**Ride-on laser screed: product brief**

**Who and why**
- Small flooring contractors and hire firms still strike off slabs by hand behind the mixer.
- They want one seated operator to strike off, level and close fresh concrete to a rotating site laser.

**Performance**
- Finished strip at least 2.2 m wide in one pass, slabs 50 to 200 mm thick, stones up to 20 mm
- Screeding at 6 m/min or more; driving at 3 km/h or more
- Surface within 3 mm under a 3 m straightedge
- Outer wheel track of 3.0 m radius or less, to work between columns
- Climbs and holds on a 20% ramp
- Operator up to 120 kg, standing or seated
- Four hours' work without refuelling or recharging

**Size and mass**
- Fits a goods hoist platform 4.3 m long and 3.0 m wide; dry mass no more than 1,100 kg
- Passes a door 3.0 m high in working trim
- Four-point crane lift

**Must work with**
- Buyers' 360° laser receivers: 12 V, CAN, clamps for a 42 mm mast

**Environment and safety**
- Open sites and ventilated halls; wet concrete, grit, daily hosing down
- The screeding end must not drop if a supply line fails
- With its power source dead, one person can lift that end 100 mm and free the machine for towing within 10 minutes, before the concrete sets
- Emergency stop within the operator's reach

**Cost and making**
- 120 machines a year
- Works cost no more than €12,000
- Our trade is steel fabrication with a small machine shop. No more than €3,000 of dedicated tooling for any one part, and two fitters for final assembly.

# The design

**How to reach the concrete**

I start with how the machine gets at the slab. A boom could reach in from dry ground. But I expect the head to weigh about 260 kg, and at 4 m that needs some 690 kg of ballast 1.5 m behind the wheels. That breaks the 1,100 kg limit. So the machine drives into the wet concrete and backs out, and a head wider than its wheels closes the ruts. The operator sits at the far end, facing the head.

The lowest parts of the axles are the motor plates, 260 mm over the base. That clears a 200 mm slab with 60 mm for surplus.

The loads: about 3 kN of screeding drag (my estimate, to be tested), 40 kg of clinging concrete, and 1.2 kN on the seat or footboard.

**Turning without extra ruts**

Steered front wheels would meet the radius, but the rear wheels would cut a second pair of ruts. A vertical joint midway between the axles, 730 mm from each, lets the rear wheels follow the front ones. At 38° the radius to the axle's middle is 730/tan 19° = 2.12 m, or 2.62 m to the outside of the tyre.

The kingpin is 40 mm, in two taper roller bearings. Their load centres lie 91 mm apart, so 1.94 kN m from the frame puts 21 kN on each. A lengthwise journal gives 4° of oscillation each way, so all four wheels stay down where one stands up to about 60 mm high or low.

One 50/30 cylinder steers. On its shortest lever it gives 1.4 kN m at 140 bar. Sliding the front wheels round on gravel takes about 6.9 kN × 0.4 × 0.455 m = 1.26 kN m.

**Power and grip**

Screeding takes about 6 kW at the pump. A battery for four hours is 25 kWh, which at €250/kWh is half the works cost. I choose an 18 kW petrol engine and a 10.5 cm³ gear pump giving 36 L/min. Screeding uses 31: travel 5, auger 18, exciter 4.5, levelling 3.5.

Each wheel sits directly on a 315 cm³ orbital motor. At 140 bar the four give 4 × 560/0.345 = 6.5 kN, against 3 kN of drag plus roughly 2 kN of rolling resistance. Two driven wheels would give 3.2 kN. A gear flow divider shares the oil, because the rear axle carries only about a fifth of the empty weight and its wheels would spin first. At 32 L/min the wheels turn at 25 rpm, 3.3 km/h. At 5 L/min they make 8.6 m/min.

**Levelling both ends**

Each end of the head hangs on its own lift column. A plain ram beside a slide would add wearing guides. I use a through-rod cylinder, where the rod is also the guide. Its lower end holds the head and its upper end the receiver's mast, so the receiver moves exactly as the head does. Equal areas also give equal speed both ways.

With 63 bore and 45 rod the area is 1,527 mm², so 7.5 L/min gives 82 mm/s. Each column lifts 19 kN at 140 bar, where the load is about 2 kN. The rod's size comes from bending. Half the drag acts 319 mm below the foot pin, and the lower guide is up to 432 mm above it: 1.5 kN × 0.75 m = 1.13 kN m, or 126 MPa at the guide. A 32 mm rod would see 350 MPa, close to the yield of C45. The rod's pin hole and its M24 joint at the piston are weaker; both still have to be worked out, for fatigue too.

Stroke is 350 mm. With the ends fully apart, the distance between the feet grows from 1,460 to 1,501 mm, so the right foot's pin runs in bronze blocks in slots with 45 mm of travel. Pin holes and seats in the yoke are finished after welding, with 0.03 mm of play, as slack there would show in the floor.

A 25/16 cylinder tips the head 10° each way. Drag asks for 3 kN × 0.319 m = 0.96 kN m and pushes the cylinder in, where its full bore gives 6.87 kN × 0.288 m = 1.98 before friction.

**Cut, strike, close**

A plough takes the bulk, its edge set 10 to 20 mm above the auger's cut. The auger is 169 mm across with 165 mm pitch. At 180 rpm it can move 0.48 m³/min full; skimming 20 mm over 2.5 m at 8.6 m/min brings 0.43. That leaves little in hand, so at full speed the plough is set near 10 mm, which halves it. The plough is only 1,740 mm wide, though: the surplus beyond its ends has to be added to that sum, or the plough widened, before release. A 100 cm³ motor drives it with 190 N m. The flights end 89 mm short of the bearing bolts, over four stones' width.

A scraper of 450 HB wear steel strikes off 2,490 mm, and a 2,500 mm vibrating plate closes the surface. Its eccentric has 0.014 kg m, so at 3,600 rpm it makes 0.014 × 377² = 2.0 kN. That puts 1 kN on each 6204 bearing. The plate hangs on four rubber mounts, meant to keep the vibration from the masts; to be tested. A top sheet makes its ribs a box; I estimate its first bending mode at 78 Hz with concrete on it, against 60 Hz of excitation.

**Making 120 a year**

Moulded covers would need tools far above €3,000, so covers are laser-cut and folded 1.9 mm DC01, powder coated. The frames are sawn tube and laser-cut plate, MIG welded. The rails between the axles are 100 × 40 × 3 tube in S355; the tail rails, the decks and the head's stiffener are S235. Laser-cut plates and straight saw cuts suit this shop; castings would add patterns without saving much machining. Pins, hubs and rods are turned or sawn from bar. Wheels are a rolled aluminium rim welded to a cut spoke plate, with solid tyres.

Engine, pump, motors, valve banks, receivers, bearings, auger flights and seat are bought. The controller board is our own. It meters seven proportional valves, and sits in a bought sealed case inside the console.

**Hoses, assembly, service**

Hoses and leads cross the joint in a slack loop over the kingpin. The wheel motors' hoses and the console's leads pass the decks through lined windows. The pitch and auger hoses have quick couplings.

The frames are painted first, then joined at the kingpin and the journal. Tanks, console, battery and power unit follow, then valves, covers and wheels. The columns are built on a bench and shimmed to the beam. The head is built on a table and pinned to the rods. Masts and seat come next, then the hoses; the front hood and hose cover close last. Under the lid the filter element spins off forward, and both tanks fill from outside.

**Against the brief**

- Strip width: met, 2.5 m.
- Slab thickness: met. The plate's underside travels from 6 to 356 mm over the base.
- Stones of 20 mm: clearances allow them; to be tested.
- Speeds: by pump flow, screeding comes to 8.6 m/min and driving to 3.3 km/h. The motors' leakage may take 30% of the first and 9% of the second at most; to be tested.
- Flatness: to be tested.
- Turning: met, 2.62 m.
- Ramp: met on force. A tonne needs 1.9 kN; the drive gives 6.5 and the brakes hold 4 × 800/0.345 = 9.3. Grip is to be tested.
- Operator: seat and footboard are laid out for 1.2 kN; to be load tested.
- Refuelling: 18 L, less about 2.6 below the outlet, at about 3.3 L/h is 4.7 hours; to be tested.
- Hoist: met, about 3.87 × 2.70 m. Mass is estimated at 880 kg, to be weighed.
- Door: met, 2.47 m with the head fully raised.
- Crane lift: four welded eyes; to be proof loaded.
- Receivers: 42 mm masts, 12 V and CAN are provided; buyers' makes are to be tried on our controller.
- Failed supply line: missed in part. Load-holding valves screw straight into the columns, so a burst lift hose leaves the head up. The pitch cylinder's checks are back in the valve bank, so a burst pitch hose lets the head tip to the end of that cylinder's stroke. Before release that cylinder needs a load-holding valve with its own shock relief, fixed straight to its ports, in place of the bank's checks, which could trap pressure in the hoses and hold it open.
- Dead engine: a 12 cm³ hand pump lifts the head 100 mm in 2 × 153/12 = 25.5 strokes and releases the brakes. The ten minutes are to be tested.
- Emergency stop: on the console's desk; it centres the valves and stops the engine. It lies 720 mm in front of the seat's middle, so a seated operator's reach is to be tested. A small operator would have to lean forward for it, so before release the button must move to the console's upright face towards the seat, some 260 mm nearer, and be tested there. The model still has the button on the desk, and the pitch cylinder's checks in the valve bank.
- Site and hosing: the board's case is IP66; the whole machine is to be tested with grit and hose. The fresh air a hall needs for the exhaust has to be worked out.
- Cost: not costed; a priced parts list must come before release. The petrol engine, direct wheel motors and cut-and-folded steel serve it.
- Tooling and fitters: not shown. The die for the rim's section is to be priced, and assembly by two timed.

I accept some weak spots. In slabs much over 240 mm the axles would drag. The light rear axle means travel must be ramped over a second. The emergency stop isn't ramped, so tipping forward on a descent stays open: it has to be worked out, and ballast added at the rear if needed. At 2.70 m the machine is too wide for ordinary road transport with its head on, and the exciter's hoses must be unscrewed to take the head off.

design.py (build123d, millimetres) builds the pieces and their assembly, and ends with product, the parts list, where each made piece names the folder of its shop programs. Its other words: bodies: what moves as one, the first standing still; joins: how the copies of a body hold; joints: a tree, each at 0 in the pose drawn; stops: copies that meet at the end of a range; loops: pins that close a linkage; rolls: how it runs on the floor; cables: drawn only; order: each copy with the way it comes from, and how far; show: about six seconds of the product at work; along: threaded on before the wire is fixed; carries: the load of its use; yearly: how many are made in a year; spec: the ratings, loads, sizes and flows of such a product; drives: what moves each axis; tools: tool points with their payload. Part 1 of 7:

FILE: design.py
"""Ride-on articulated laser screed. x runs from the screed head to the seat, the left side is -y."""

import math

from build123d import *


# Stock
T2, T3, T4, T5, T6, T10, T13, T19 = 1.9, 3.04, 3.42, 4.76, 6.35, 9.53, 12.7, 19.05  # sheet and plate
BEND_R = {T2: 2.5, T3: 3.5, T4: 4, T5: 6, T6: 10}  # inside radius by thickness
TUBE_WALL, HEAVY_WALL, TUBE_R = 3, 6, 5  # box tube
RIVET_HOLE, RIVET_HEAD = 9, 11.4  # countersunk blind rivet nuts M6
CLEAR = {3: 3.4, 5: 5.5, 6: 6.6, 8: 9, 10: 11, 12: 13.5, 14: 15.5, 16: 16.3, 20: 22}  # clearance holes by thread
PIN_PLAY = 0.3  # a pin in a laser-cut hole
PIN_FIT = 0.03  # a pin in a reamed hole or a bush
SIDES = (-1, 1)  # left, right

# Frames
AXLE_X, AXLE_Z, WHEEL_Y = 730, 345, 455
FRAME_Y, FRAME_LOW, FRAME_TOP, RAIL_W = 320, 388, 488, 40
RAIL_H, INNER_Y, RAIL_Y = FRAME_TOP - FRAME_LOW, FRAME_Y - RAIL_W, FRAME_Y - RAIL_W / 2
JOINT_Z, DECK_TOP, DECK_Y = FRAME_LOW + RAIL_H / 2, FRAME_TOP + T3, INNER_Y - 4
BOX_X, BOX_DROP = 85, 70  # axle box: half width, depth under the axle
HOSE_WINDOW_X, HOSE_WINDOW = -38, (52, 132, 17)  # in the axle box and the deck over it
HARNESS_WINDOW_AT, HARNESS_WINDOW = (830, 190), (70, 120, 20)  # in the top deck
REAR_RAIL_X, FRONT_RAIL_X, TAIL_X, CROSS_X = 177, -343, 1110, 540
FORK_END, FORK_WEB_X, FORK_WEB_Y = 290, 75, 37
TAIL_NOSE, TAIL_END = -123, -420
FORK_GAP, FORK_NOSE = RAIL_H - 2 * T10, (62, 156)
EAR_GAP, EAR_R, EAR_END, EAR_Y, PACKER_LAND = RAIL_H + 2 * T10, 45, 150, 52, 9  # the ears stand on packers, outside the fork plates
EAR_OUT = EAR_GAP / 2 + T13

# Wheels; w is measured outward from the middle of the tyre
TYRE_R, TYRE_W, TREAD_DEPTH, STUDS = 345, 90, 11, 72
RIM_IN, RIM_SEAT, RIM_OUT, RIM_W = 258, 267, 281, 60  # 21 inch bead seat
RIM_SECTION = [(RIM_IN, -24), (RIM_IN, 24), (266, RIM_W / 2), (RIM_OUT, RIM_W / 2), (RIM_OUT, 26), (RIM_SEAT, 24), (RIM_SEAT, -24), (RIM_OUT, -26), (RIM_OUT, -RIM_W / 2), (266, -RIM_W / 2)]
SPOKES, SPOKE_W, WINDOW_IN, WINDOW_OUT, WINDOW_R = 6, 50, 108, 228, 15
SPOKE_TURN = {-1: 87, 1: 82}
HUB_BACK, HUB_FACE, HUB_END = -50, 7, 16
HUB_D, HUB_BOSS, HUB_PILOT, HUB_BORE, HUB_KEY = 204, 70, 90, 32, (10, 19.3)  # DIN 6885 keyway: width, depth from the axis
WHEEL_BOLTS, WHEEL_BOLT_R = 8, 89
CAP_D, CAP_H, CAP_SCREW_R, CAP_SINK = 160, 35, 60, 7
HUB_WASHER_T = 6
MOTOR_PILOT, MOTOR_BOLT, MOTOR_FLANGE, MOTOR_BACK = 125, 56.5, 18, 192  # wheel motor
MOTOR_Y = FRAME_Y + T13
MOTOR_PORTS, TEE_L, TEE_BRANCH = (-38, 0, 38), 58, 32  # feed, return, brake release
STUD_HEX, STUD_END, SWIVEL_NUT, SWIVEL_Z = 8, 19, (10, 25), 36  # DIN 2353 12 L: a straight stud, and the loose nut of the tee or elbow on it
DIVIDER_X, DIVIDER, DIVIDER_BOLT_Y, DIVIDER_PORTS, DIVIDER_PORT_Z = 57, (60, 200, 70), 44, (-66, -22, 22, 66), 46  # over the rear axle

# Centre joint
STEER, OSCILLATE = 38, 4
KINGPIN_D, KINGPIN_HEAD, KINGPIN_THREAD = 40, 12, 22
KNUCKLE_D, KNUCKLE_H, KNUCKLE_SEAT, KNUCKLE_SHOULDER, KNUCKLE_RING = 110, 114, 79.96, 28.5, 65  # P7 seats for 30208; their load centres lie 91 apart, so that 1.94 kN m puts 21 kN on each, a third of C0
SLEEVE_D, SLEEVE_COLLAR = 49, (68, 12, 4)  # the collar's diameter, height and width
SEAL_D = 60
STEER_EYE, STEER_BASE, EYE_GAP, STEER_PIN = (-198, -193), (485, -193), 31, 25
STEER_CLOSED, STEER_STROKE = 528, 250  # the ends of its stroke are the steering stops
JOURNAL_D, JOURNAL_COLLAR, JOURNAL_SPIGOT, JOURNAL_SQUARE, SQUARE_L = 60, 82, 50, 44, 18.5
BUSH_D, BUSH_L, BLOCK_L, BLOCK_W, THRUST_T = 65, 40, 40, 120, 3
NOSE_PLATE_X, ROLL_END = -KNUCKLE_RING - T19, -323
END_PLAY = 0.15
STOP_X, STOP_Y = ROLL_END - THRUST_T - END_PLAY, 150

# Rear housing
HOUSE_FRONT, HOUSE_SEAM, HOUSE_LOW, HOUSE_TOP, PLINTH_TOP, PLINTH_BORDER = 174, 846, 492, 1184, 630, 50
POST_X, MID_POST_X, POST_TOP = 225, 830, 1105
SIDE_SCREWS = [(POST_X, 520), (POST_X, 720), (POST_X, 920), (POST_X, 1050), (822, 705), (822, 905), (822, 1040)]
REAR_SCREW_Z, REAR_SCREW_X = (720, 925, 1133), (858, TAIL_X - RAIL_W / 2)
BACK_SCREW_Z = [z - 25 for z in REAR_SCREW_Z]
LATTICE_PITCH, DIAMOND = 41, 19
SIDE_LATTICE, REAR_LATTICE = (285, 1076, 13, 10), (893, 1154, 5, 11)  # first hole, columns, rows
EXHAUST = (433, 1026)
NOSE_X, NOSE_STEP_X, NOSE_STEP_Z = -40, 45, 842
LID_KINK, LID_SLOPE, LID_FRONT, LID_HINGE_X, LID_Y, LID_SKIRT = 281, 22, -50, 723, 325, 32
SKIRT_SEAM = (2.5, 10)  # at the lid's kink: width, and the band left over it
LID_OPEN = 102.8  # the gas spring holds it against the console
STAY_TOP, STAY_FOOT, STAY_Y = (623, 1162), (388, 1115), 300  # past centre it presses the lid shut
LID_HINGE_Y, FLAP_HINGE_Y, HINGE_HOLE, HINGE_RISE, HINGE_T = 255, 160, (16, 18), 4, 2  # the flap swings out between the lid's hinges
EYE_PAD, REAR_EYE, FRONT_EYE = (42, 108), (811, 1074), (-830, 741)
CONSOLE = [(757, HOUSE_TOP), (757, 1360), (996, 1360), (1020, 1460), (1106, 1460)]
CONSOLE_FRONT, CONSOLE_DESK, CONSOLE_BACK, CONSOLE_TOP = CONSOLE[0][0], CONSOLE[1][1], CONSOLE[4][0], CONSOLE[4][1]
CONSOLE_BAR, CONSOLE_SCREW_Y, FLAP_TOP, FLAP_Y, FLAP_SCREW = 30, 250, 1308, 220, (195, 1200)
CONSOLE_BAR_X = (CONSOLE_FRONT + T2 + CONSOLE_BAR / 2, CONSOLE_BACK - CONSOLE_BAR / 2)
JOYSTICK, STOP_BUTTON, KEY_SWITCH = (945, 170), (850, 250), (-270, 1327)
DISPLAY_Z, DISPLAY_CUT, DISPLAY_SCREW, TOGGLE_Z, TOGGLE_Y = 1385, (170, 104), 97, 1285, (-120, -60, 0, 60, 120)
FUSE_Y = (-200, 200)  # fans, valves
CONTROL_Y, CONTROL_Z = (-140, -212), 1335  # throttle, choke
BOARD, BOARD_T, BOARD_AT, BOARD_RISE = (120, 200), 1.6, (940, 0), 12
CASE, CASE_WALL, CASE_LID, CASE_SCREW, CASE_LUG, ENTRY_T = (180, 232, 44), 4, 8, (82, 108), (45, 126), 6  # the controller's sealed case
BOARD_HOLES = [(x, s * y) for x, y in ((-54, 94), (54, 94), (-41, 40), (54, 45)) for s in SIDES]
TERMINAL_X, TERMINAL_Y, PLUG_X, PLUG_Y = -51, range(-70, 71, 20), 50, range(-60, 61, 30)  # on the board: seven valves and the supply; joysticks, toggles and two CAN lines
PLUG_Z, SUPPLY_X, SUPPLY_PITCH, PEG_BACK = 4, -44, 5.7, (4.32, 7.3)  # the pegs of the Micro-Fit and Mega-Fit sockets lie so far from their pins

# Footboard and seat
GUSSET = [(TAIL_X, 413), (1410, 413), (1410, 464), (TAIL_X, 600)]
GUSSET_WINDOW = [(1135, 442, 4), (1345, 442, 4), (1345, 456, 4), (1135, 548, 4)]
TREAD_Z, TREAD_END, SEAT_X, SEAT_Z, SOCKET_D, SOCKET_WALL, SOCKET_LOW, SOCKET_TOP, SOCKET_SCREW = 436, 1405, 1570, 1112, 60, 5, 535, 653, 610

# Power unit, behind the lattice
CRANK_Z, ENGINE_X, ENGINE_BASE, BELL_L, PUMP_END = 718, 330, 585, 115, -47
ENGINE_BOLT_X, ENGINE_BOLT_Y, BELL_BOLT = (380, 540), 45, 58.4
MOUNT_X, MOUNT_Y, MOUNT_H = (370, 610), 118, 30
SAE_A_PILOT, SAE_A_BOLT = 82.55, 53.2  # SAE J744 A two-bolt face
TANK_X, TANK_Y, TANK, TANK_BOLT = 940, 142, (180, 260, 460), (105, 80)
NECK_D, NECK_WALL, NECK_Z, NECK_L, NECK_SLOPE, NECK_THREAD = 48, 4, 385, 140, 30, 14  # both tanks are filled from outside, through the back panel; M48 x 2
TOP_BOSS_Y, BAFFLE_Y, BAFFLE_H, VENT_AT, VENT_HOLE = -75, -38, 300, (1052, -260), 12
OUTLET_Z, OUTLET_D, OUTLET_SPIGOT, OUTLET_BOSS = 60, 33, 42, 50  # ISO 9974-1 ports, M33 x 2: the plug's or adaptor's soft ring seals on the flat face
COOLER_X, COOLER, COOLER_BOLT_X, COOLER_PORT_Y = TAIL_X - 5, (75, 470, 186), (-63, -39), 218
BATTERY_AT, BATTERY, STRAP_Y, STRAP_W, STRAP_HOLE, STRAP_FOOT = (655, -213), (197, 124, 185), -188, 30, 9.5, 22
STRAP_X, STRAP_END = BATTERY[0] / 2 + 0.5, BATTERY[0] / 2 + STRAP_FOOT + 14
STRAP_GAP = 3  # under the strap's feet, so that its nuts draw it down on the battery
STRAP_H = BATTERY[2] - STRAP_GAP
STATION_PITCH, BANK_W, BANK_H, BANK_END, BANK_BOLT = 44, 60, 110, 57, (40, 20)  # sectional valve banks
LEVEL_LS, LEVEL_B, LEVEL_P, LEVEL_A, LEVEL_T = 96, 86, 60, 46, 22
PORT_D, PORT_DEPTH, HOSE_END_L, PASSAGE_D = 18, 13, 28, 10  # ISO 9974-1 ports, M18 x 1.5: flat face 24 across, 12 of thread
REAR_VALVES_AT, FRONT_VALVES_AT = (445, 245), (-540, 150)
HAND_PUMP_X, HAND_PUMP_Z, HAND_PUMP, HAND_PUMP_BOLT, HAND_LEVER = 297, 895, (70, 60, 90), 24, 360  # on the right front post, under the lid

# Front hood and head support
HOOD = [(-797, 514), (-797, 848), (-242, 820), (-197, 620), (-337, 566), (-345, 514)]
HOOD_TAB_X, HOOD_SCREW_Z, HOOD_KNOB = (-700, -400), 535, 35
PORTAL_X, PORTAL_W, ARM_LOW, ARM_TOP, ARM_SEAM, BRACE_Z = -855, 80, 750, 850, -1040, 462
STRUT, STRUT_Z, STRUT_SLOPE = 30, 715, 40
COVER = [(-1325, ARM_TOP), (-1285, ARM_TOP), (-916, 893), (-880, ARM_TOP), (-843, ARM_TOP)]
COVER_SCREW_X = (-1310, -857)

# Columns; they lean forward, and their heights are measured from the foot pins
FOOT_X, FOOT_Z, LEAN, COLUMN_Y = -1468, 365, 2, 730
BEAM, BEAM_WALL, BEAM_Z, BEAM_Y = 100, 5, 423, 685
BARREL_D, BORE, ROD_D, BARREL_LOW, BARREL_TOP = 79, 63, 45, 375, 1039
LIFT = (-40, 310)
GLAND_L, GLAND_FLANGE, GLAND_THREAD, GLAND_SEAT, GLAND_NOSE, PORT_Z = 130, 8, 70, 66, 55, 118
SPIGOT_D, SPIGOT_L, SPANNER_R = 71, 4, 33
WIPER_Z, WIPER_MOUTH, ROD_SEAL_Z, O_RING_Z, BAND_Z, BAND = 3, 50.5, 26, 44, (12, 50), (48, 9.7)
PISTON_L = BARREL_TOP - BARREL_LOW - 2 * GLAND_L - (LIFT[1] - LIFT[0])
PISTON_Z, PISTON_STUD, PISTON_PILOT, PISTON_SEAL = BARREL_LOW + GLAND_L - LIFT[0], 42, (25, 8), (51, 20)
ROD_END, ROD_TOP, FOOT_PIN = 28, 1280, 20
ROD_NECK, ROD_NECK_L, ROD_FLATS, ROD_LEAD = 42, 12, 36, 4  # a 20 degree cone leads each rod into its seals
PAD_W, PAD_H, PAD_T, PAD_BOLT, SHIM_T = 64, 90, 22, (22, 30), 1.52
PAD_FACE = BEAM / 2 - SHIM_T  # a column goes into its fork with 3 to spare
BOSS_D, BOSS_H, BOSS_SPIGOT = 28, 25, 16
MAST_OFFSET, MAST_D, MAST_WALL, MAST_TOP, RECEIVER_Z = 130, 42, 2.5, 1790, 1665

# Upper frame of the head, from the foot pins
YOKE_TUBE, YOKE_AT, YOKE_Y, YOKE_OUT, CHEEK_GAP, FOOT_SLOT = 80, (-138, 80), 660, 812, 46, 43
YOKE_PLATE_T, YOKE_WALL = T19, HEAVY_WALL  # the pitch pins overhang the plates, and the pitch arms stand on the tube's wall
CHEEK_HALF = 42
PITCH, PITCH_PIN, PITCH_Y, PITCH_TOP, PITCH_LOW, PITCH_GAP, RAM_PIN = 10, 22, -180, (-338, 112), (-226, 185), 26, 16
PITCH_CLOSED, PITCH_STROKE, PITCH_EYE, PITCH_FLOAT = 233, 115, 20, 2.5  # the cylinder's eyes slide in their forks as the head floats on its pins
FOOT_BUSH, PITCH_BUSH, SLIDE_BLOCK, PITCH_KEY = (23, 12), (25, 10), (32, 28), (10, 8)  # outside and length; length and height; hexagon and depth

# Head; x from the auger's axis, z from the floor
HEAD_X, HEAD_Y, HEAD_HALF, HEAD_TOP, HEAD_FRONT_LOW, HEAD_REAR_LOW = -1504, 1245, 157, 297, 80, 194
BRACKET_Y, STIFFENER_X = YOKE_OUT + T10 + PITCH_FLOAT, HEAD_HALF - 11 - RAIL_W / 2
AUGER_Z, AUGER_TUBE, AUGER_WALL, AUGER_Y = 140, 89, 4, 1161
AUGER_SHIFT = 58  # its middle lies to the right, so that it throws the surplus out at the end of the plate; its lengths are measured from there
FLIGHT, FLIGHT_PITCH, FLIGHTS = (40, 5), 165, 13  # they end 89 short of the bearings' bolts, over four times the largest stone
FLIGHT_R = AUGER_TUBE / 2 + FLIGHT[0] / 2 + 0.1  # a flight slides on loose, and closes on the tube as it is pulled to pitch
CARRIER_Y, CARRIER_BOLT, STUB_END, CROSS_BOLT_Y = 1173, (58, 69), 1260, 1244
CARRIER_FLANGE, CARRIER_NECK, CARRIER_GUSSET_X = 100, 36, 25
COUPLING_Y, COUPLING_D, COUPLING_L, COUPLING_STEP, COUPLING_SCREW = 1228, 45, 76, 34, 56
RIB_Y, MOTOR_PLATE_BOLTS, AUGER_SET = 1130, [(s * 22, z) for s in SIDES for z in (232, 266)], (2, 10)  # the motor can be set 2 up and 10 down
PLOUGH_Y, PLOUGH_TOP, PLOUGH_KNEE, PLOUGH_EDGE, PLOUGH_OUT = 870, 310, 190, 66, 47
PLOUGH_RIBS, PLOUGH_BOLT_Y, PLOUGH_BOLT_Z = (-865, -480, 480, 865), (-790, -220, 220, 790), (225, 262)
SCRAPER_Y, SCRAPER_LOW, SCRAPER_BOLT_Y, SCRAPER_BOLT_Z = HEAD_Y, 50, (-1160, -580, 0, 580, 1160), 105  # it strikes off all the width that the plate finishes
FLOAT = [(-527, 46), (-303, 46), (-260, 88), (-260, 114)]
FLOAT_Y, FLOAT_RIB_X, FLOAT_RIB_TOP, FLOAT_X = 1250, (-480, -312), 156, -396
HANGER_Y, HANGER_W, HANGER_BOLT_Y, HANGER_BOLT_Z, HANGER_RIB, ISOLATOR_X = 850, 100, 22, (244, 270), 44, (-455, -235)
CORNER_LEG, CORNER_Y = 100, HANGER_Y + HANGER_W / 2  # a plate closes the housing's front corner to a tube, 55 clear of the flights
FLOAT_TOP_W, FLOAT_TOP_WIDE, FLOAT_WINDOW = 186, 256, (77, -165, 80)
FLOAT_BOX_Y, FLOAT_INSIDE = HANGER_Y - HANGER_W / 2, FLOAT_RIB_X[1] - FLOAT_RIB_X[0] - T4
DRAIN_Y, DRAIN, POCKET_DRAINS = (835, 1205), (40, 22), ((-155, -95), (50, 74))  # through both ribs: at each end of the open trays, and at the floor of the exciter's pocket
HANGER_Z = FLOAT_RIB_TOP + T10 + MOUNT_H
TILT_SENSOR, TILT_SCREW = (20, -300), 28
SPLITTER_SCREW, SPLITTER_PORTS = 52, (-30, 0, 30)
QUICK_L, PLUG_L = 180, 90  # the pitch and auger hoses part at ISO 7241 A quick couplings, and the tilt sensor's lead at a keyed plug
QUICK_STEPS, PLUG_STEPS = [(19, 0, QUICK_L), (24, 42, 138), (29, 84, 110)], [(20, 0, PLUG_L), (28, 34, 60)]  # diameter, from, to
QUICK_HANG = [((-1738, -250, 746), (-1, 0, -0.95)), ((-1724, -282, 742), (-1, 0, -1.05)), ((-1524, -490, 712), (0, -1, -0.5)), ((-1553, -482, 724), (0, -1, -0.55))]  # upper end and way: pitch, auger
PLUG_HANG = (-1338, -190, 732)

# Exciter: 0.014 kg m gives 2,000 N at 3,600 rpm
EXCITER, EXCITER_BORE, EXCITER_BOLT, COVER_BOLT_R = (146, 100, 114), 82, (60, 25), 49
EXCITER_BASE_Z = 60
EXCITER_Z = EXCITER_BASE_Z + T13 + EXCITER[2] / 2
WEIGHT_D, WEIGHT_L, WEIGHT_OFFSET, SHAFT_D, SHAFT_SHOULDER, SHAFT_END, SHAFT_FLOAT, TANG = 56, 66, 11, 25, 36, 58, 0.6, 5
TANG_SLOT = TANG + 0.2  # the motor's shaft may run a little off the exciter's
BEARING, COVER_T, COVER_HOLE, GEAR_MOTOR_BOLT = (20, 47, 14), 14, 32, 31  # 6204
COVER_CORD, COVER_GROOVE = 2.5, (78, -8, 3.15)  # an O-ring on each cover's spigot keeps the wash water out: diameter, start, width

UP, DOWN, FORE, AFT, LEFT, RIGHT = (0, 0, 1), (0, 0, -1), (-1, 0, 0), (1, 0, 0), (0, -1, 0), (0, 1, 0)
ON_BASE = (Align.CENTER, Align.CENTER, Align.MIN)
CUT = Mode.SUBTRACT


# Sketch and feature helpers
def contour(points, mode=Mode.ADD):
    """A closed outline in the current sketch; a third number rounds that corner."""
    face = Face(Wire.make_polygon([p[:2] for p in points]))
    for x, y, radius in (p for p in points if len(p) > 2):
        face = face.fillet_2d(radius, [min(face.vertices(), key=lambda v: math.hypot(v.X - x, v.Y - y))])
    add(face if face.normal_at().Z > 0 else -face, mode=mode)


def strip(points, t):
    """The section of folded sheet; the metal lies to the left of the points."""
    line = [Vector(p) for p in points]
    ways = [(b - a).normalized() for a, b in zip(line, line[1:])]
    near, far = [], []
    for k, p in enumerate(line):
        before, after = ways[max(k - 1, 0)], ways[min(k, len(ways) - 1)]
        q = p + Vector(UP).cross(before + after) * (t / (1 + before.dot(after)))
        turn = before.cross(after).Z
        radii = [(BEND_R[t] + t,), (BEND_R[t],)][::1 if turn > 0 else -1] if abs(turn) > 1e-6 else [(), ()]
        near.append((p.X, p.Y, *radii[0]))
        far.append((q.X, q.Y, *radii[1]))
    contour(near + far[::-1])


def folded_wall(runs, t):
    """Upright sheet folded in plan. Each straight run is a list of (x, y, low, high) on the outer face; it turns left."""
    ways = [(Vector(run[-1][:2]) - Vector(run[0][:2])).normalized() for run in runs]
    turns = [0, *(a.get_angle(b) for a, b in zip(ways, ways[1:])), 0]
    for run, way, before, after in zip(runs, ways, turns, turns[1:]):
        start, inward = Vector(run[0][:2]), Vector(UP).cross(way)
        along = [(Vector(p[:2]) - start).length for p in run]
        along[0] += (BEND_R[t] + t) * math.tan(math.radians(before / 2))
        along[-1] -= (BEND_R[t] + t) * math.tan(math.radians(after / 2))
        edge = [start + way * s + (0, 0, p[2]) for s, p in zip(along, run)] + [start + way * s + (0, 0, p[3]) for s, p in zip(along, run)][::-1]
        extrude(Face(Wire.make_polygon([p for p, q in zip(edge, edge[1:] + edge) if p != q])), t, dir=inward)
        if after:
            low, high = edge[len(run) - 1], edge[len(run)]
            revolve(Face(Wire.make_polygon([low, high, high + inward * t, low + inward * t])), Axis(low + inward * (BEND_R[t] + t), UP), after)


def circles(d, points, mode=CUT):
    with Locations(*points):
        Circle(d / 2, mode=mode)


def slots(length, width, points, turn=0):
    with Locations(*points):
        SlotOverall(length, width, rotation=turn, mode=CUT)


def window(x0, x1, y0, y1, radius, mode=CUT):
    with Locations(((x0 + x1) / 2, (y0 + y1) / 2)):
        RectangleRounded(x1 - x0, y1 - y0, radius, mode=mode)


def box_tube(w, h, wall=TUBE_WALL):
    RectangleRounded(w, h, wall + 2)
    RectangleRounded(w - 2 * wall, h - 2 * wall, 2, mode=CUT)


def seat(point, way):
    """A place whose z points along way."""
    return Location(Plane(point, z_dir=way))


def pegs(d, length, points, way, mode=Mode.ADD):
    with Locations(*[seat(p, way) for p in points]):
        Cylinder(d / 2, length, align=ON_BASE, mode=mode)


def holes(d, depth, points, way):
    pegs(d, depth, points, way, CUT)


def rivet_holes(points, way):
    holes(RIVET_HOLE, TUBE_WALL, points, way)
    with Locations(*[seat(p, way) for p in points]):
        Cone(RIVET_HEAD / 2, RIVET_HOLE / 2, (RIVET_HEAD - RIVET_HOLE) / 2, align=ON_BASE, mode=CUT)


def block(x0, x1, y0, y1, z0, z1, mode=Mode.ADD):
    with Locations(((x0 + x1) / 2, (y0 + y1) / 2, (z0 + z1) / 2)):
        Box(x1 - x0, y1 - y0, z1 - z0, mode=mode)


def hexagon(flats, height, plane, mode=Mode.ADD):
    corners = [Vector(flats / math.sqrt(3), 0).rotate(Axis.Z, 60 * k) for k in range(6)]
    extrude(plane * Face(Wire.make_polygon(corners)), height, mode=mode)


def turned(profile, mode=Mode.ADD):
    """Revolves (radius, z) points about z."""
    revolve(Face(Wire.make_polygon([(r, 0, z) for r, z in profile])), Axis.Z, mode=mode)


def ring(bore, outside, low, high, lead=0):
    """The profile of a ring with chamfered edges."""
    a, b = bore / 2, outside / 2
    if not lead:
        return [(a, low), (b, low), (b, high), (a, high)]
    return [(a + lead, low), (b - lead, low), (b, low + lead), (b, high - lead), (b - lead, high), (a + lead, high), (a, high - lead), (a, low + lead)]


def four(x, y):
    return [(a * x, b * y) for a in SIDES for b in SIDES]


def polar(radius, count, start=0):
    return [(radius * math.cos(math.radians(start + 360 * k / count)), radius * math.sin(math.radians(start + 360 * k / count))) for k in range(count)]


def lattice(x, z, columns, rows, short_column, short_row):
    """Centres of the diamond holes: a grid, and a second one between its holes."""
    first = [(x + i * LATTICE_PITCH, z - k * LATTICE_PITCH) for i in range(columns) for k in range(rows)]
    return first + [(x + (i + 0.5) * LATTICE_PITCH, z - (k + 0.5) * LATTICE_PITCH) for i in range(columns - short_column) for k in range(rows - short_row)]


def perforated(blank, centres):
    """A panel's sketch with its diamond holes, stood upright."""
    face, tips = blank.face(), polar(DIAMOND / math.sqrt(2), 4)
    diamonds = [Wire.make_polygon([(x + u, z + v) for u, v in tips]) for x, z in centres]
    return Plane.XZ.offset(-T2 / 2) * Face(face.outer_wire(), [*face.inner_wires(), *diamonds])


def lid_line(x):
    """The height of the lid's underside."""
    return HOUSE_TOP - T2 - max(LID_KINK - x, 0) * math.tan(math.radians(LID_SLOPE)) - 0.2 * (x < LID_KINK)


LEANING = Pos(FOOT_X, 0, FOOT_Z) * Rot(0, -LEAN, 0)
LEAN_UP, LEAN_AFT = tuple(Plane(LEANING).z_dir), tuple(Plane(LEANING).x_dir)
HEAD = Pos(HEAD_X, 0, 0)


def leaning(x, y, z):
    return tuple((LEANING * Pos(x, y, z)).position)


def leaning_xz(x, z):
    return leaning(x, 0, z)[::2]


# Frames: sawn tube and laser-cut plate, MIG welded
def make_axle_box():
    top = FRAME_TOP - AXLE_Z
    with BuildPart() as box:
        with BuildSketch(Plane.XZ):
            strip([(BOX_X - T5, top), (-BOX_X, top), (-BOX_X, -BOX_DROP)], T5)
        extrude(amount=FRAME_Y, both=True)
        with BuildSketch(Plane.XY.offset(top)):
            with Locations((HOSE_WINDOW_X, 0)):
                RectangleRounded(*HOSE_WINDOW)
            circles(CLEAR[8], [(DIVIDER_X, s * DIVIDER_BOLT_Y) for s in SIDES], Mode.ADD)
        extrude(amount=-T5, mode=CUT)
    return box.part


def make_axle_box_back():
    with BuildPart() as plate:
        with BuildSketch(Plane.YZ):
            contour([(-FRAME_Y, -BOX_DROP), (FRAME_Y, -BOX_DROP), (FRAME_Y, FRAME_TOP - AXLE_Z), (-FRAME_Y, FRAME_TOP - AXLE_Z)])
        extrude(amount=-T5)
    return plate.part


def make_axle_rib():  # carries the rail's inner wall across the box, over the motor
    half, low, top = BOX_X - T5, FRAME_LOW - AXLE_Z - 12, FRAME_TOP - AXLE_Z - T5
    with BuildPart() as rib:
        with BuildSketch(Plane.XZ):
            contour([(-half, low), (half, low), (half, top), (-half, top, BEND_R[T5] + 1)])
            Circle(MOTOR_PILOT / 2 + 2, mode=CUT)
        extrude(amount=T5 / 2, both=True)
    return rib.part


def make_motor_plate():
    half, top = BOX_X + 10, FRAME_TOP - AXLE_Z
    with BuildPart() as plate:
        with BuildSketch(Plane.XZ):
            contour([(-half, top, 6), (-half, -BOX_X, 25), (half, -BOX_X, 25), (half, top, 6)])
            Circle(MOTOR_PILOT / 2 + PIN_PLAY / 2, mode=CUT)
            circles(12, four(MOTOR_BOLT, MOTOR_BOLT))  # M12
        extrude(amount=T13 / 2, both=True)
    return plate.part


def rail(length, wall=TUBE_WALL):
    with BuildPart() as tube:
        with BuildSketch(Plane.YZ):
            box_tube(RAIL_W, RAIL_H, wall)
        extrude(amount=length)
    return tube.part


def make_rear_rail():
    return rail(AXLE_X - BOX_X - REAR_RAIL_X)


def make_tail_rail():
    return rail(TAIL_X - RAIL_W - AXLE_X - BOX_X)


def make_front_rail():
    return rail(FRONT_RAIL_X + AXLE_X - BOX_X)


def make_cross_tube():
    return rail(2 * INNER_Y, HEAVY_WALL)


def make_tail_tube():
    return rail(2 * FRAME_Y, HEAVY_WALL)


def make_rail_cap():
    with BuildPart() as cap:
        with BuildSketch(Plane.YZ):
            RectangleRounded(RAIL_W - 2, RAIL_H - 2, 4)
            Circle(2, mode=CUT)  # vent
        extrude(amount=T3)
    return cap.part


def make_fork_plate():
    x, y = FORK_NOSE
    with BuildPart() as plate:
        with BuildSketch():
            contour([(x, -y, 10), (REAR_RAIL_X, -INNER_Y), (FORK_END, -INNER_Y), (FORK_END, INNER_Y), (REAR_RAIL_X, INNER_Y), (x, y, 10)])
        extrude(amount=T10)
    return plate.part


def make_fork_packer():
    with BuildPart() as packer:
        with BuildSketch():
            window(FORK_NOSE[0], EAR_END + PACKER_LAND, -EAR_Y - PACKER_LAND, EAR_Y + PACKER_LAND, 6, Mode.ADD)
        extrude(amount=T10)
    return packer.part


def fork_ear(stock):
    with BuildPart() as ear:
        with BuildSketch():
            contour([(-EAR_R, -EAR_R, EAR_R - 5), (FORK_NOSE[0], -EAR_Y), (EAR_END, -EAR_Y, 10), (EAR_END, EAR_Y, 10), (FORK_NOSE[0], EAR_Y), (-EAR_R, EAR_R, EAR_R - 5)])
            Circle((KINGPIN_D + PIN_FIT) / 2 - stock, mode=CUT)
        extrude(amount=T13)
    return ear.part


def make_fork_ear():  # both are bored in line after welding
    return fork_ear(0)


def make_fork_web():
    with BuildPart() as web:
        with BuildSketch(Plane.XZ):
            Rectangle(CROSS_X - FORK_WEB_X, FORK_GAP, align=(Align.MIN, Align.CENTER))
            circles(40, [(x, 0) for x in (270, 370)])
        extrude(amount=T6 / 2, both=True)
    return web.part


def make_steering_lug():
    reach = CROSS_X - STEER_BASE[0]
    with BuildPart() as lug:
        with BuildSketch():
            contour([(reach, -48), (reach, 48), (-30, 26, 22), (-30, -26, 22)])
            Circle((STEER_PIN + PIN_PLAY) / 2, mode=CUT)
        extrude(amount=T10 / 2, both=True)
    return lug.part


def tank_bolts():
    return [(TANK_X + x, s * TANK_Y + y) for s in SIDES for x, y in four(*TANK_BOLT)]


def strap_studs():
    return [(BATTERY_AT[0] + s * (BATTERY[0] / 2 + STRAP_FOOT), STRAP_Y) for s in SIDES]


def bank_bolts(at):
    return [(at[0] + s * BANK_BOLT[0], at[1] + s * BANK_BOLT[1]) for s in SIDES]


def divider_bolts():
    return [(AXLE_X + DIVIDER_X, s * DIVIDER_BOLT_Y) for s in SIDES]


def case_bolts():
    return [(BOARD_AT[0] + x, BOARD_AT[1] + y) for x, y in four(*CASE_LUG)]


def make_rear_deck():
    with BuildPart() as deck:
        with BuildSketch():
            window(FORK_END - 30, TAIL_X - 10, -DECK_Y, DECK_Y, 8, Mode.ADD)
            window(335, 510, -245, -150, 20)  # steering cylinder's hoses and pin
            with Locations((AXLE_X + HOSE_WINDOW_X, 0)):
                RectangleRounded(*HOSE_WINDOW, mode=CUT)
            circles(CLEAR[10], [(x, s * MOUNT_Y) for x in MOUNT_X for s in SIDES])
            circles(CLEAR[8], tank_bolts() + bank_bolts(REAR_VALVES_AT) + divider_bolts())
            circles(OUTLET_BOSS + 20, [(TANK_X, s * TANK_Y) for s in SIDES])  # the tanks' drains
            circles(VENT_HOLE, [VENT_AT])
        extrude(amount=T3)
    return deck.part


def post(width, top, side_screws, back_screws=()):
    """An upright of the rear housing, drilled for the rivet nuts of either side."""
    with BuildPart() as tube:
        with BuildSketch():
            box_tube(width, RAIL_W)
        extrude(amount=top - FRAME_TOP)
        for s in SIDES:
            rivet_holes([(x, s * RAIL_W / 2, z - FRAME_TOP) for x, z in side_screws], (0, -s, 0))
        for z in back_screws:
            rivet_holes([(width / 2, 0, z - FRAME_TOP)], FORE)
    return tube.part


def make_front_post():
    return post(RAIL_W, POST_TOP, [(0, z) for x, z in SIDE_SCREWS if x == POST_X])


def make_middle_post():
    screws = [(x, z) for x, z in SIDE_SCREWS if x != POST_X] + [(REAR_SCREW_X[0], z) for z in REAR_SCREW_Z]
    return post(PORTAL_W, HOUSE_TOP - T3, [(x - MID_POST_X, z) for x, z in screws])


def make_rear_post():
    return post(RAIL_W, HOUSE_TOP - T3, [(0, z) for z in REAR_SCREW_Z], BACK_SCREW_Z)


def hinge_holes(side, y=LID_HINGE_Y):
    return [(side * HINGE_HOLE[0], s * y + k * HINGE_HOLE[1]) for s in SIDES for k in SIDES]


def make_top_deck():
    with BuildPart() as deck:
        with BuildSketch():
            window(LID_HINGE_X + 1, TAIL_X, -FRAME_Y, FRAME_Y, 3, Mode.ADD)
            with Locations(*[(HARNESS_WINDOW_AT[0], s * HARNESS_WINDOW_AT[1]) for s in SIDES]):
                RectangleRounded(*HARNESS_WINDOW, mode=CUT)
            circles(CLEAR[8], [(COOLER_X + x, s * COOLER_PORT_Y) for x in COOLER_BOLT_X for s in SIDES])
            circles(CLEAR[5], [(LID_HINGE_X + x, y) for x, y in hinge_holes(1)])
            circles(CLEAR[6], [(x, s * CONSOLE_SCREW_Y) for x in CONSOLE_BAR_X for s in SIDES])
            circles(CLEAR[5], case_bolts())
        extrude(amount=T3)
    return deck.part


def make_stay_bracket():
    root = POST_X + RAIL_W / 2 - STAY_FOOT[0]
    with BuildPart() as bracket:
        with BuildSketch(Plane.XZ):
            contour([(root, -60), (11, -14, 9), (11, 12, 9), (root, POST_TOP - STAY_FOOT[1])])
            Circle(CLEAR[6] / 2, mode=CUT)
        extrude(amount=T4 / 2, both=True)
    return bracket.part


def make_hand_pump_bracket():
    long, _, high = HAND_PUMP
    with BuildPart() as bracket:
        with BuildSketch(Plane.XZ):
            root = POST_X + RAIL_W / 2 - HAND_PUMP_X
            contour([(root, -high / 2), (long / 2 + 5, -high / 2, 6), (long / 2 + 5, high / 2, 6), (root, high / 2)])
            circles(CLEAR[8], [(s * HAND_PUMP_BOLT, 0) for s in SIDES])
        extrude(amount=T6 / 2, both=True)
    return bracket.part


def make_plinth_side():
    with BuildPart() as plate:
        with BuildSketch(Plane.XZ):
            contour([(HOUSE_SEAM, FRAME_LOW), (TAIL_X, FRAME_LOW), (TAIL_X, PLINTH_TOP), (HOUSE_SEAM, PLINTH_TOP)])
            window(HOUSE_SEAM + PLINTH_BORDER, TAIL_X - PLINTH_BORDER, DECK_TOP + 10, PLINTH_TOP - PLINTH_BORDER, 4)
        extrude(amount=T3 / 2, both=True)
    return plate.part


def make_plinth_back():
    with BuildPart() as plate:
        with BuildSketch(Plane.YZ):
            window(-FRAME_Y + 16, FRAME_Y - 16, FRAME_TOP - 20, PLINTH_TOP, 3, Mode.ADD)
        extrude(amount=T3)
    return plate.part


def make_eye_pad():
    with BuildPart() as pad:
        with BuildSketch(Plane.XZ):
            RectangleRounded(*EYE_PAD, 3, align=(Align.CENTER, Align.MIN))
        extrude(amount=T6 / 2, both=True)
    return pad.part


def make_lifting_eye():
    with BuildPart() as eye:
        with BuildSketch(Plane.YZ):
            contour([(0, 0), (20, 0, 6), (70, 130, 30), (70, 204, 34), (0, 204, 34)])
            circles(38, [(35, 169)])
        extrude(amount=T13 / 2, both=True)
    return eye.part


def make_footboard_gusset():
    with BuildPart() as gusset:
        with BuildSketch(Plane.XZ):
            contour(GUSSET)
            contour(GUSSET_WINDOW, CUT)
        extrude(amount=T6 / 2, both=True)
    return gusset.part


def make_tread():
    half, notch = FRAME_Y - TUBE_R - T6, SOCKET_D / 2 + T10 + 1
    with BuildPart() as tread:
        with BuildSketch():
            contour([(TAIL_X, -half), (TREAD_END, -half), (TREAD_END, -notch), (1325, -notch), (1325, notch), (TREAD_END, notch), (TREAD_END, half), (TAIL_X, half)])
            slots(200, 26, [(x, s * 175) for x in range(1150, 1380, 54) for s in SIDES], 90)  # mud falls through
        extrude(amount=T5)
    return tread.part


def make_seat_arm():
    with BuildPart() as arm:
        with BuildSketch(Plane.XZ):
            contour([(TAIL_X, FRAME_LOW + TUBE_R), (1468, FRAME_LOW + TUBE_R), (1608, 517), (1608, SOCKET_TOP), (1520, SOCKET_TOP), (1478, 505, 150), (1330, TREAD_Z), (TAIL_X, TREAD_Z)])
        extrude(amount=T10 / 2, both=True)
    return arm.part


def make_seat_socket():
    with BuildPart() as socket:
        turned(ring(SOCKET_D - 2 * SOCKET_WALL, SOCKET_D, 0, SOCKET_TOP - SOCKET_LOW))
        holes(CLEAR[8], SOCKET_D, [(SOCKET_D / 2, 0, SOCKET_SCREW - SOCKET_LOW)], FORE)
    return socket.part


def make_tow_lug():
    with BuildPart() as lug:
        with BuildSketch():
            contour([(0, -SOCKET_D / 2), (190, -SOCKET_D / 2, 28), (190, SOCKET_D / 2, 28), (0, SOCKET_D / 2)])
            circles(24, [(160, 0)])
        extrude(amount=T10)
    return lug.part


def make_tail_plate():
    with BuildPart() as plate:
        with BuildSketch():
            contour([(TAIL_NOSE, -BLOCK_W / 2 - 10), (TAIL_NOSE, BLOCK_W / 2 + 10), (FRONT_RAIL_X, INNER_Y), (TAIL_END, INNER_Y), (TAIL_END, -INNER_Y), (FRONT_RAIL_X, -INNER_Y)])
        extrude(amount=T10)
    return plate.part


def make_tail_web():
    with BuildPart() as web:
        with BuildSketch(Plane.XZ):
            Rectangle(TAIL_NOSE - ROLL_END, FORK_GAP, align=(Align.MIN, Align.CENTER))
        extrude(amount=T6 / 2, both=True)
    return web.part


def make_roll_block():
    with BuildPart() as bearing:
        Box(BLOCK_W, FORK_GAP, BLOCK_L, align=ON_BASE)
        Cylinder(BUSH_D / 2, BLOCK_L, align=ON_BASE, mode=CUT)
        chamfer(bearing.edges().filter_by(GeomType.CIRCLE).sort_by(Axis.Z)[-1], 1)
    return bearing.part


def make_front_deck():
    with BuildPart() as deck:
        with BuildSketch():
            window(-AXLE_X - BOX_X + 10, TAIL_END + 30, -DECK_Y, DECK_Y, 8, Mode.ADD)
            with Locations((-AXLE_X + HOSE_WINDOW_X, 0)):
                RectangleRounded(*HOSE_WINDOW, mode=CUT)
            circles(CLEAR[8], bank_bolts(FRONT_VALVES_AT))
        extrude(amount=T3)
    return deck.part


def make_hood_tab():
    with BuildPart() as tab:
        with BuildSketch(Plane.XZ):
            contour([(-25, 0), (25, 0), (25, 70, 12), (-25, 70, 12)])
            circles(6, [(0, HOOD_SCREW_Z - FRAME_TOP)])  # M6
        extrude(amount=T6 / 2, both=True)
    return tab.part


def make_portal_post():
    with BuildPart() as tube:
        with BuildSketch():
            box_tube(PORTAL_W, RAIL_W)
        extrude(amount=ARM_LOW - FRAME_LOW)
    return tube.part


STRUT_L = (STRUT_Z - FRAME_TOP) / math.sin(math.radians(STRUT_SLOPE))


def make_portal_strut():  # ties the post back to the rail, so that the head's overhang doesn't bend the axle box
    with BuildPart() as tube:
        with BuildSketch(Plane.YZ.offset(-STRUT)):
            box_tube(STRUT, STRUT)
        extrude(amount=STRUT_L + 2 * STRUT)
        split(bisect_by=Plane((0, 0, 0), z_dir=Vector(AFT).rotate(Axis.Y, -STRUT_SLOPE)))
        split(bisect_by=Plane((STRUT_L, 0, 0), z_dir=Vector(UP).rotate(Axis.Y, -STRUT_SLOPE)))
    return tube.part


def make_portal_tie():
    with BuildPart() as tube:
        with BuildSketch(Plane.YZ):
            box_tube(RAIL_W, RAIL_W)
        extrude(amount=2 * INNER_Y)
    return tube.part


ARM_BACK, ARM_Z = PORTAL_X + PORTAL_W / 2, (ARM_LOW + ARM_TOP) / 2
ARM_L = ARM_BACK - (FOOT_X + BEAM / 2 / math.cos(math.radians(LEAN)) - (ARM_Z - FOOT_Z) * math.tan(math.radians(LEAN)))
BRACE_L = (ARM_LOW - BRACE_Z) * math.sqrt(2)


def make_arm_tube():
    with BuildPart() as tube:
        with BuildSketch(Plane.YZ):
            box_tube(RAIL_W, RAIL_H)
        extrude(amount=-ARM_L - 10)
        split(bisect_by=Plane((-ARM_L, 0, 0), z_dir=LEAN_AFT))
        rivet_holes([(x - ARM_BACK, 0, RAIL_H / 2) for x in COVER_SCREW_X], DOWN)
    return tube.part


def make_brace():
    with BuildPart() as tube:
        with BuildSketch(Plane.YZ.offset(-PORTAL_W)):
            box_tube(RAIL_W, PORTAL_W)
        extrude(amount=BRACE_L + 2 * PORTAL_W)
        split(bisect_by=Plane((0, 0, 0), z_dir=(1, 0, -1)))
        split(bisect_by=Plane((BRACE_L, 0, 0), z_dir=(-1, 0, -1)))
    return tube.part


def make_arm_plate():
    under = BEAM_Z - BEAM / 2
    with BuildPart() as plate:
        with BuildSketch(Plane.XZ):
            contour([(ARM_SEAM, ARM_TOP - TUBE_R), (-1290, ARM_TOP - TUBE_R), leaning_xz(BEAM / 2, under + BEAM), leaning_xz(BEAM / 2, under), leaning_xz(-BEAM / 2, under),
                     leaning_xz(-BEAM / 2, under - 32), (-1235, 716, 40), (-1164, 673), (ARM_SEAM, 673)])
        extrude(amount=T5 / 2, both=True)
    return plate.part


def make_beam():
    with BuildPart() as beam:
        with BuildSketch(Plane.XZ):
            box_tube(BEAM, BEAM, BEAM_WALL)
        extrude(amount=BEAM_Y, both=True)
        holes(5, BEAM_WALL, [(0, s * SPLITTER_SCREW, BEAM / 2) for s in SIDES], DOWN)  # M5
    return beam.part


def make_column_plate():
    with BuildPart() as plate:
        with BuildSketch(Plane.YZ):
            window(-115, 42, -BEAM / 2 + 3, BEAM / 2 - 3, 6, Mode.ADD)
            circles(CLEAR[10], four(*PAD_BOLT))
        extrude(amount=T6 / 2, both=True)
    return plate.part


# Centre joint
KNUCKLE_PROFILE = [(KNUCKLE_SEAT / 2 + 1, -KNUCKLE_H / 2), (KNUCKLE_D / 2 - 1, -KNUCKLE_H / 2), (KNUCKLE_D / 2, 1 - KNUCKLE_H / 2), (KNUCKLE_D / 2, KNUCKLE_H / 2 - 1), (KNUCKLE_D / 2 - 1, KNUCKLE_H / 2),
                   (KNUCKLE_SEAT / 2 + 1, KNUCKLE_H / 2), (KNUCKLE_SEAT / 2, KNUCKLE_H / 2 - 1), (KNUCKLE_SEAT / 2, KNUCKLE_SHOULDER), (36, KNUCKLE_SHOULDER), (36, -KNUCKLE_SHOULDER),
                   (KNUCKLE_SEAT / 2, -KNUCKLE_SHOULDER), (KNUCKLE_SEAT / 2, 1 - KNUCKLE_H / 2)]


def make_knuckle_housing():
    with BuildPart() as housing:
        turned(KNUCKLE_PROFILE)
        holes(6, 22, [(0, KNUCKLE_D / 2, 0)], LEFT)  # M6 for the grease nipple
    return housing.part


def make_steering_arm():
    x, y = STEER_EYE
    with BuildPart() as arm:
        with BuildSketch():
            contour([(-KNUCKLE_RING, KNUCKLE_RING), (-KNUCKLE_RING, -BLOCK_W / 2), (NOSE_PLATE_X, -BLOCK_W / 2), (x - 48, y, 30), (x, y - 48, 30),
                     (KNUCKLE_RING, -KNUCKLE_RING / 2, 60), (KNUCKLE_RING, KNUCKLE_RING, 60)])
            Circle(KNUCKLE_D / 2 + 0.2, mode=CUT)
            circles(STEER_PIN + PIN_PLAY, [STEER_EYE])
        extrude(amount=T10 / 2, both=True)
    return arm.part


def make_knuckle_nose():  # the journal is welded to it first: 8 mm round the collar, 6 mm round the spigot's end
    with BuildPart() as plate:
        with BuildSketch(Plane.YZ):
            RectangleRounded(BLOCK_W, RAIL_H + 2, 12)
            Circle(JOURNAL_SPIGOT / 2 + 0.15, mode=CUT)
        extrude(amount=T19)
    return plate.part


JOURNAL_SHOULDER, JOURNAL_L = NOSE_PLATE_X - TAIL_NOSE - THRUST_T - END_PLAY, NOSE_PLATE_X - STOP_X + SQUARE_L
JOURNAL_PROFILE = [(0, -12), (JOURNAL_SPIGOT / 2 - 1, -12), (JOURNAL_SPIGOT / 2, -11), (JOURNAL_SPIGOT / 2, 0), (JOURNAL_COLLAR / 2, 0), (JOURNAL_COLLAR / 2, JOURNAL_SHOULDER),
                   (JOURNAL_D / 2 - 0.025, JOURNAL_SHOULDER), (JOURNAL_D / 2 - 0.025, JOURNAL_L - 1), (JOURNAL_D / 2 - 1, JOURNAL_L), (0, JOURNAL_L)]

def make_roll_journal():  # its square end drives the stop bar
    with BuildPart() as journal:
        turned(JOURNAL_PROFILE)
        with BuildSketch(Plane.XY.offset(JOURNAL_L)):
            Circle(JOURNAL_D)
            Rectangle(JOURNAL_SQUARE, JOURNAL_SQUARE, mode=CUT)
        extrude(amount=-SQUARE_L, mode=CUT)
        holes(16, 32, [(0, 0, JOURNAL_L)], DOWN)  # M16
    return journal.part


THRUST_PROFILE = ring(JOURNAL_D + 0.2, 76, 0, THRUST_T)


def make_thrust_washer():  # faced to set the end play
    with BuildPart() as washer:
        turned(THRUST_PROFILE)
    return washer.part


def make_stop_bar():  # its ends meet the tail plates
    half = (FORK_GAP / 2 - STOP_Y * math.sin(math.radians(OSCILLATE))) / math.cos(math.radians(OSCILLATE))
    with BuildPart() as bar:
        with BuildSketch(Plane.YZ):
            contour([(-STOP_Y, -half), (0, -37), (STOP_Y, -half), (STOP_Y, half), (0, 37), (-STOP_Y, half)])
            RectangleRounded(JOURNAL_SQUARE + PIN_PLAY, JOURNAL_SQUARE + PIN_PLAY, 2, mode=CUT)
        extrude(amount=-T19)
    return bar.part


def make_stop_washer():
    with BuildPart() as washer:
        turned(ring(CLEAR[16], 68, 0, T6))
    return washer.part


def pin_profile(d, shank, thread, length, head, head_h=8):
    """A headed pin from its head's face at z = 0, with a threaded end."""
    end = shank + length
    return [(0, -head_h), (head / 2 - 1, -head_h), (head / 2, 1 - head_h), (head / 2, 0), (d / 2, 0), (d / 2, shank - 0.5), (d / 2 - 0.5, shank), (thread / 2 - 1.4, shank),
            (thread / 2 - 1.4, shank + 4.15), (thread / 2, shank + 4.15), (thread / 2, end - 1.5), (thread / 2 - 1.5, end), (0, end)]


SPANNER = {60: 50, 36: 30, 32: 27, 24: 19}  # across the flats, by the head's diameter


def pin(profile):
    head, top = 2 * profile[2][0], profile[0][1]
    with BuildPart() as bolt:
        turned(profile)
        for s in SIDES:
            block(-head, head, *sorted((s * SPANNER[head] / 2, s * head)), top, 0, CUT)
    return bolt.part


# The nuts of the four small pins tighten on their shoulders, and leave the forks free
PIN_END = 0.5
KINGPIN_PROFILE = pin_profile(KINGPIN_D, 2 * EAR_OUT + 6, KINGPIN_D, KINGPIN_THREAD, 60, KINGPIN_HEAD)  # M40 x 1.5
STEERING_PIN_PROFILE = pin_profile(STEER_PIN - 0.05, EYE_GAP + 2 * T10 + PIN_END, 16, 26, 36)
FOOT_PIN_PROFILE = pin_profile(FOOT_PIN - PIN_FIT, CHEEK_GAP + 2 * T13 + 2 * PIN_END, 12, 22, 32)
PITCH_PIN_PROFILE = pin_profile(PITCH_PIN - PIN_FIT, T10 + 2 * PITCH_FLOAT, 16, 33, 36, 6)
RAM_PIN_PROFILE = pin_profile(RAM_PIN - PIN_FIT, PITCH_GAP + 2 * T10 + PIN_END, 12, 21, 24)


def make_kingpin():
    return pin(KINGPIN_PROFILE)


def make_steering_pin():
    return pin(STEERING_PIN_PROFILE)


def make_foot_pin():
    return pin(FOOT_PIN_PROFILE)


def make_pitch_pin():  # its head lies between the cheeks, where only a hexagon key can hold it
    flats, depth = PITCH_KEY
    top = PITCH_PIN_PROFILE[0][1]
    with BuildPart() as bolt:
        turned(PITCH_PIN_PROFILE)
        holes(flats, depth + 3, [(0, 0, top)], UP)
        hexagon(flats + 0.1, depth, Plane.XY.offset(top), CUT)
    return bolt.part


def make_ram_pin():
    return pin(RAM_PIN_PROFILE)


SPACER_Z = KNUCKLE_SHOULDER + 19.75
SPACER_L = EAR_GAP / 2 - SPACER_Z
SPACER_PROFILE = ring(KINGPIN_D + 0.1, SEAL_D, 0, SPACER_L, 0.8)


def make_kingpin_spacer():  # two are faced to fill the gap between the ears, the third lies under the nut
    with BuildPart() as spacer:
        turned(SPACER_PROFILE)
    return spacer.part


SLEEVE_END = KNUCKLE_SHOULDER + 1.75  # the cones' small faces


def sleeve_profile(stock):
    (collar, z, width), bore, end = SLEEVE_COLLAR, KINGPIN_D / 2 + 0.1, SLEEVE_END + stock
    return [(bore + 1 + stock, -end), (SLEEVE_D / 2, -end), (SLEEVE_D / 2, z), (collar / 2, z), (collar / 2, z + width), (SLEEVE_D / 2, z + width), (SLEEVE_D / 2, end), (bore + 1 + stock, end),
            (bore, SLEEVE_END - 1), (bore, 1 - SLEEVE_END)]


# The nut, at 300 N m, clamps ears, spacers, cones and sleeve solid with 38 kN, none of which passes the rollers. The sleeve is ground to the gap
# measured between its own cones, so that they have 0.03 of preload when the nut is tight. Its collar keeps it in the kingpin's way.
def make_kingpin_sleeve():
    with BuildPart() as tube:
        turned(sleeve_profile(0))
    return tube.part


# Wheels
def make_rim():  # butt welded where its ends meet
    with BuildPart() as rim:
        turned(RIM_SECTION)
    return rim.part


def make_spoke_plate():  # its face on the hub and the seats of its screws stay bare; the screws are drawn to 35 N m
    with BuildSketch() as opening:
        Circle(WINDOW_OUT)
        Circle(WINDOW_IN, mode=CUT)
        with PolarLocations(0, SPOKES):
            Rectangle(RIM_IN, SPOKE_W, align=(Align.MIN, Align.CENTER), mode=CUT)
        fillet(opening.vertices(), WINDOW_R)
    with BuildPart() as plate:
        with BuildSketch():
            Circle(RIM_IN - 0.1)
            add(opening.sketch, mode=CUT)
            Circle((HUB_PILOT + PIN_PLAY) / 2, mode=CUT)
            circles(CLEAR[10], polar(WHEEL_BOLT_R, WHEEL_BOLTS))
            circles(CLEAR[6], polar(CAP_SCREW_R, 2))
        extrude(amount=T13)
    return plate.part


HUB_PROFILE = [(HUB_BORE / 2 + 0.5, HUB_BACK), (HUB_BOSS / 2 - 1, HUB_BACK), (HUB_BOSS / 2, HUB_BACK + 1), (HUB_BOSS / 2, HUB_FACE), (HUB_PILOT / 2, HUB_FACE), (HUB_PILOT / 2, HUB_END - 1),
               (HUB_PILOT / 2 - 1, HUB_END), (HUB_BORE / 2, HUB_END), (HUB_BORE / 2, HUB_BACK + 0.5)]


def make_hub():
    with BuildPart() as hub:
        turned(HUB_PROFILE)
        block(0, HUB_KEY[1], -HUB_KEY[0] / 2, HUB_KEY[0] / 2, HUB_BACK, HUB_END, CUT)
    return hub.part


def make_hub_flange():
    with BuildPart() as flange:
        with BuildSketch():
            Circle(HUB_D / 2)
            Circle((HUB_BOSS + PIN_PLAY) / 2, mode=CUT)
            circles(10, polar(WHEEL_BOLT_R, WHEEL_BOLTS))  # M10
            circles(6, polar(CAP_SCREW_R, 2))  # M6
        extrude(amount=-T13)
    return flange.part


HUB_WASHER_PROFILE = ring(13, 50, 0, HUB_WASHER_T, 0.5)


def make_hub_washer():
    with BuildPart() as washer:
        turned(HUB_WASHER_PROFILE)
    return washer.part


CAP_PROFILE = [(42, 0), (CAP_D / 2, 0), (CAP_D / 2, CAP_H - 3), (CAP_D / 2 - 3, CAP_H), (0, CAP_H), (0, 26), (12.5, 26), (12.5, 20), (42, 20)]


def make_hub_cap():
    with BuildPart() as cap:
        turned(CAP_PROFILE)
        screws = [(x, y, CAP_H) for x, y in polar(CAP_SCREW_R, 2)]
        holes(CLEAR[6], CAP_H, screws, DOWN)
        holes(11, CAP_SINK, screws, DOWN)
    return cap.part


# Covers: laser-cut, folded, powder coated
def side_panel(exhaust):
    pad_x, pad_z = REAR_EYE[0] - EYE_PAD[0] / 2 - 2, REAR_EYE[1] - 2
    with BuildSketch() as blank:
        contour([(HOUSE_FRONT + 2, HOUSE_LOW), (HOUSE_SEAM - 2, HOUSE_LOW), (HOUSE_SEAM - 2, pad_z), (pad_x, pad_z), (pad_x, lid_line(pad_x)), (LID_KINK + 6, lid_line(pad_x)),
                 (HOUSE_FRONT + 2, lid_line(HOUSE_FRONT) - 3)])
        if exhaust:
            circles(66, [EXHAUST])
        circles(CLEAR[6], SIDE_SCREWS)
    vents = [(x, z) for x, z in lattice(*SIDE_LATTICE, 0, 1) if math.dist((x, z), EXHAUST) > 52 * exhaust and (x < pad_x - 16 or z < pad_z - 16)]
    with BuildPart() as panel:
        extrude(perforated(blank, vents), T2, dir=LEFT, clean=False)
    return panel.part


def make_left_panel():
    return side_panel(True)


def make_right_panel():
    return side_panel(False)
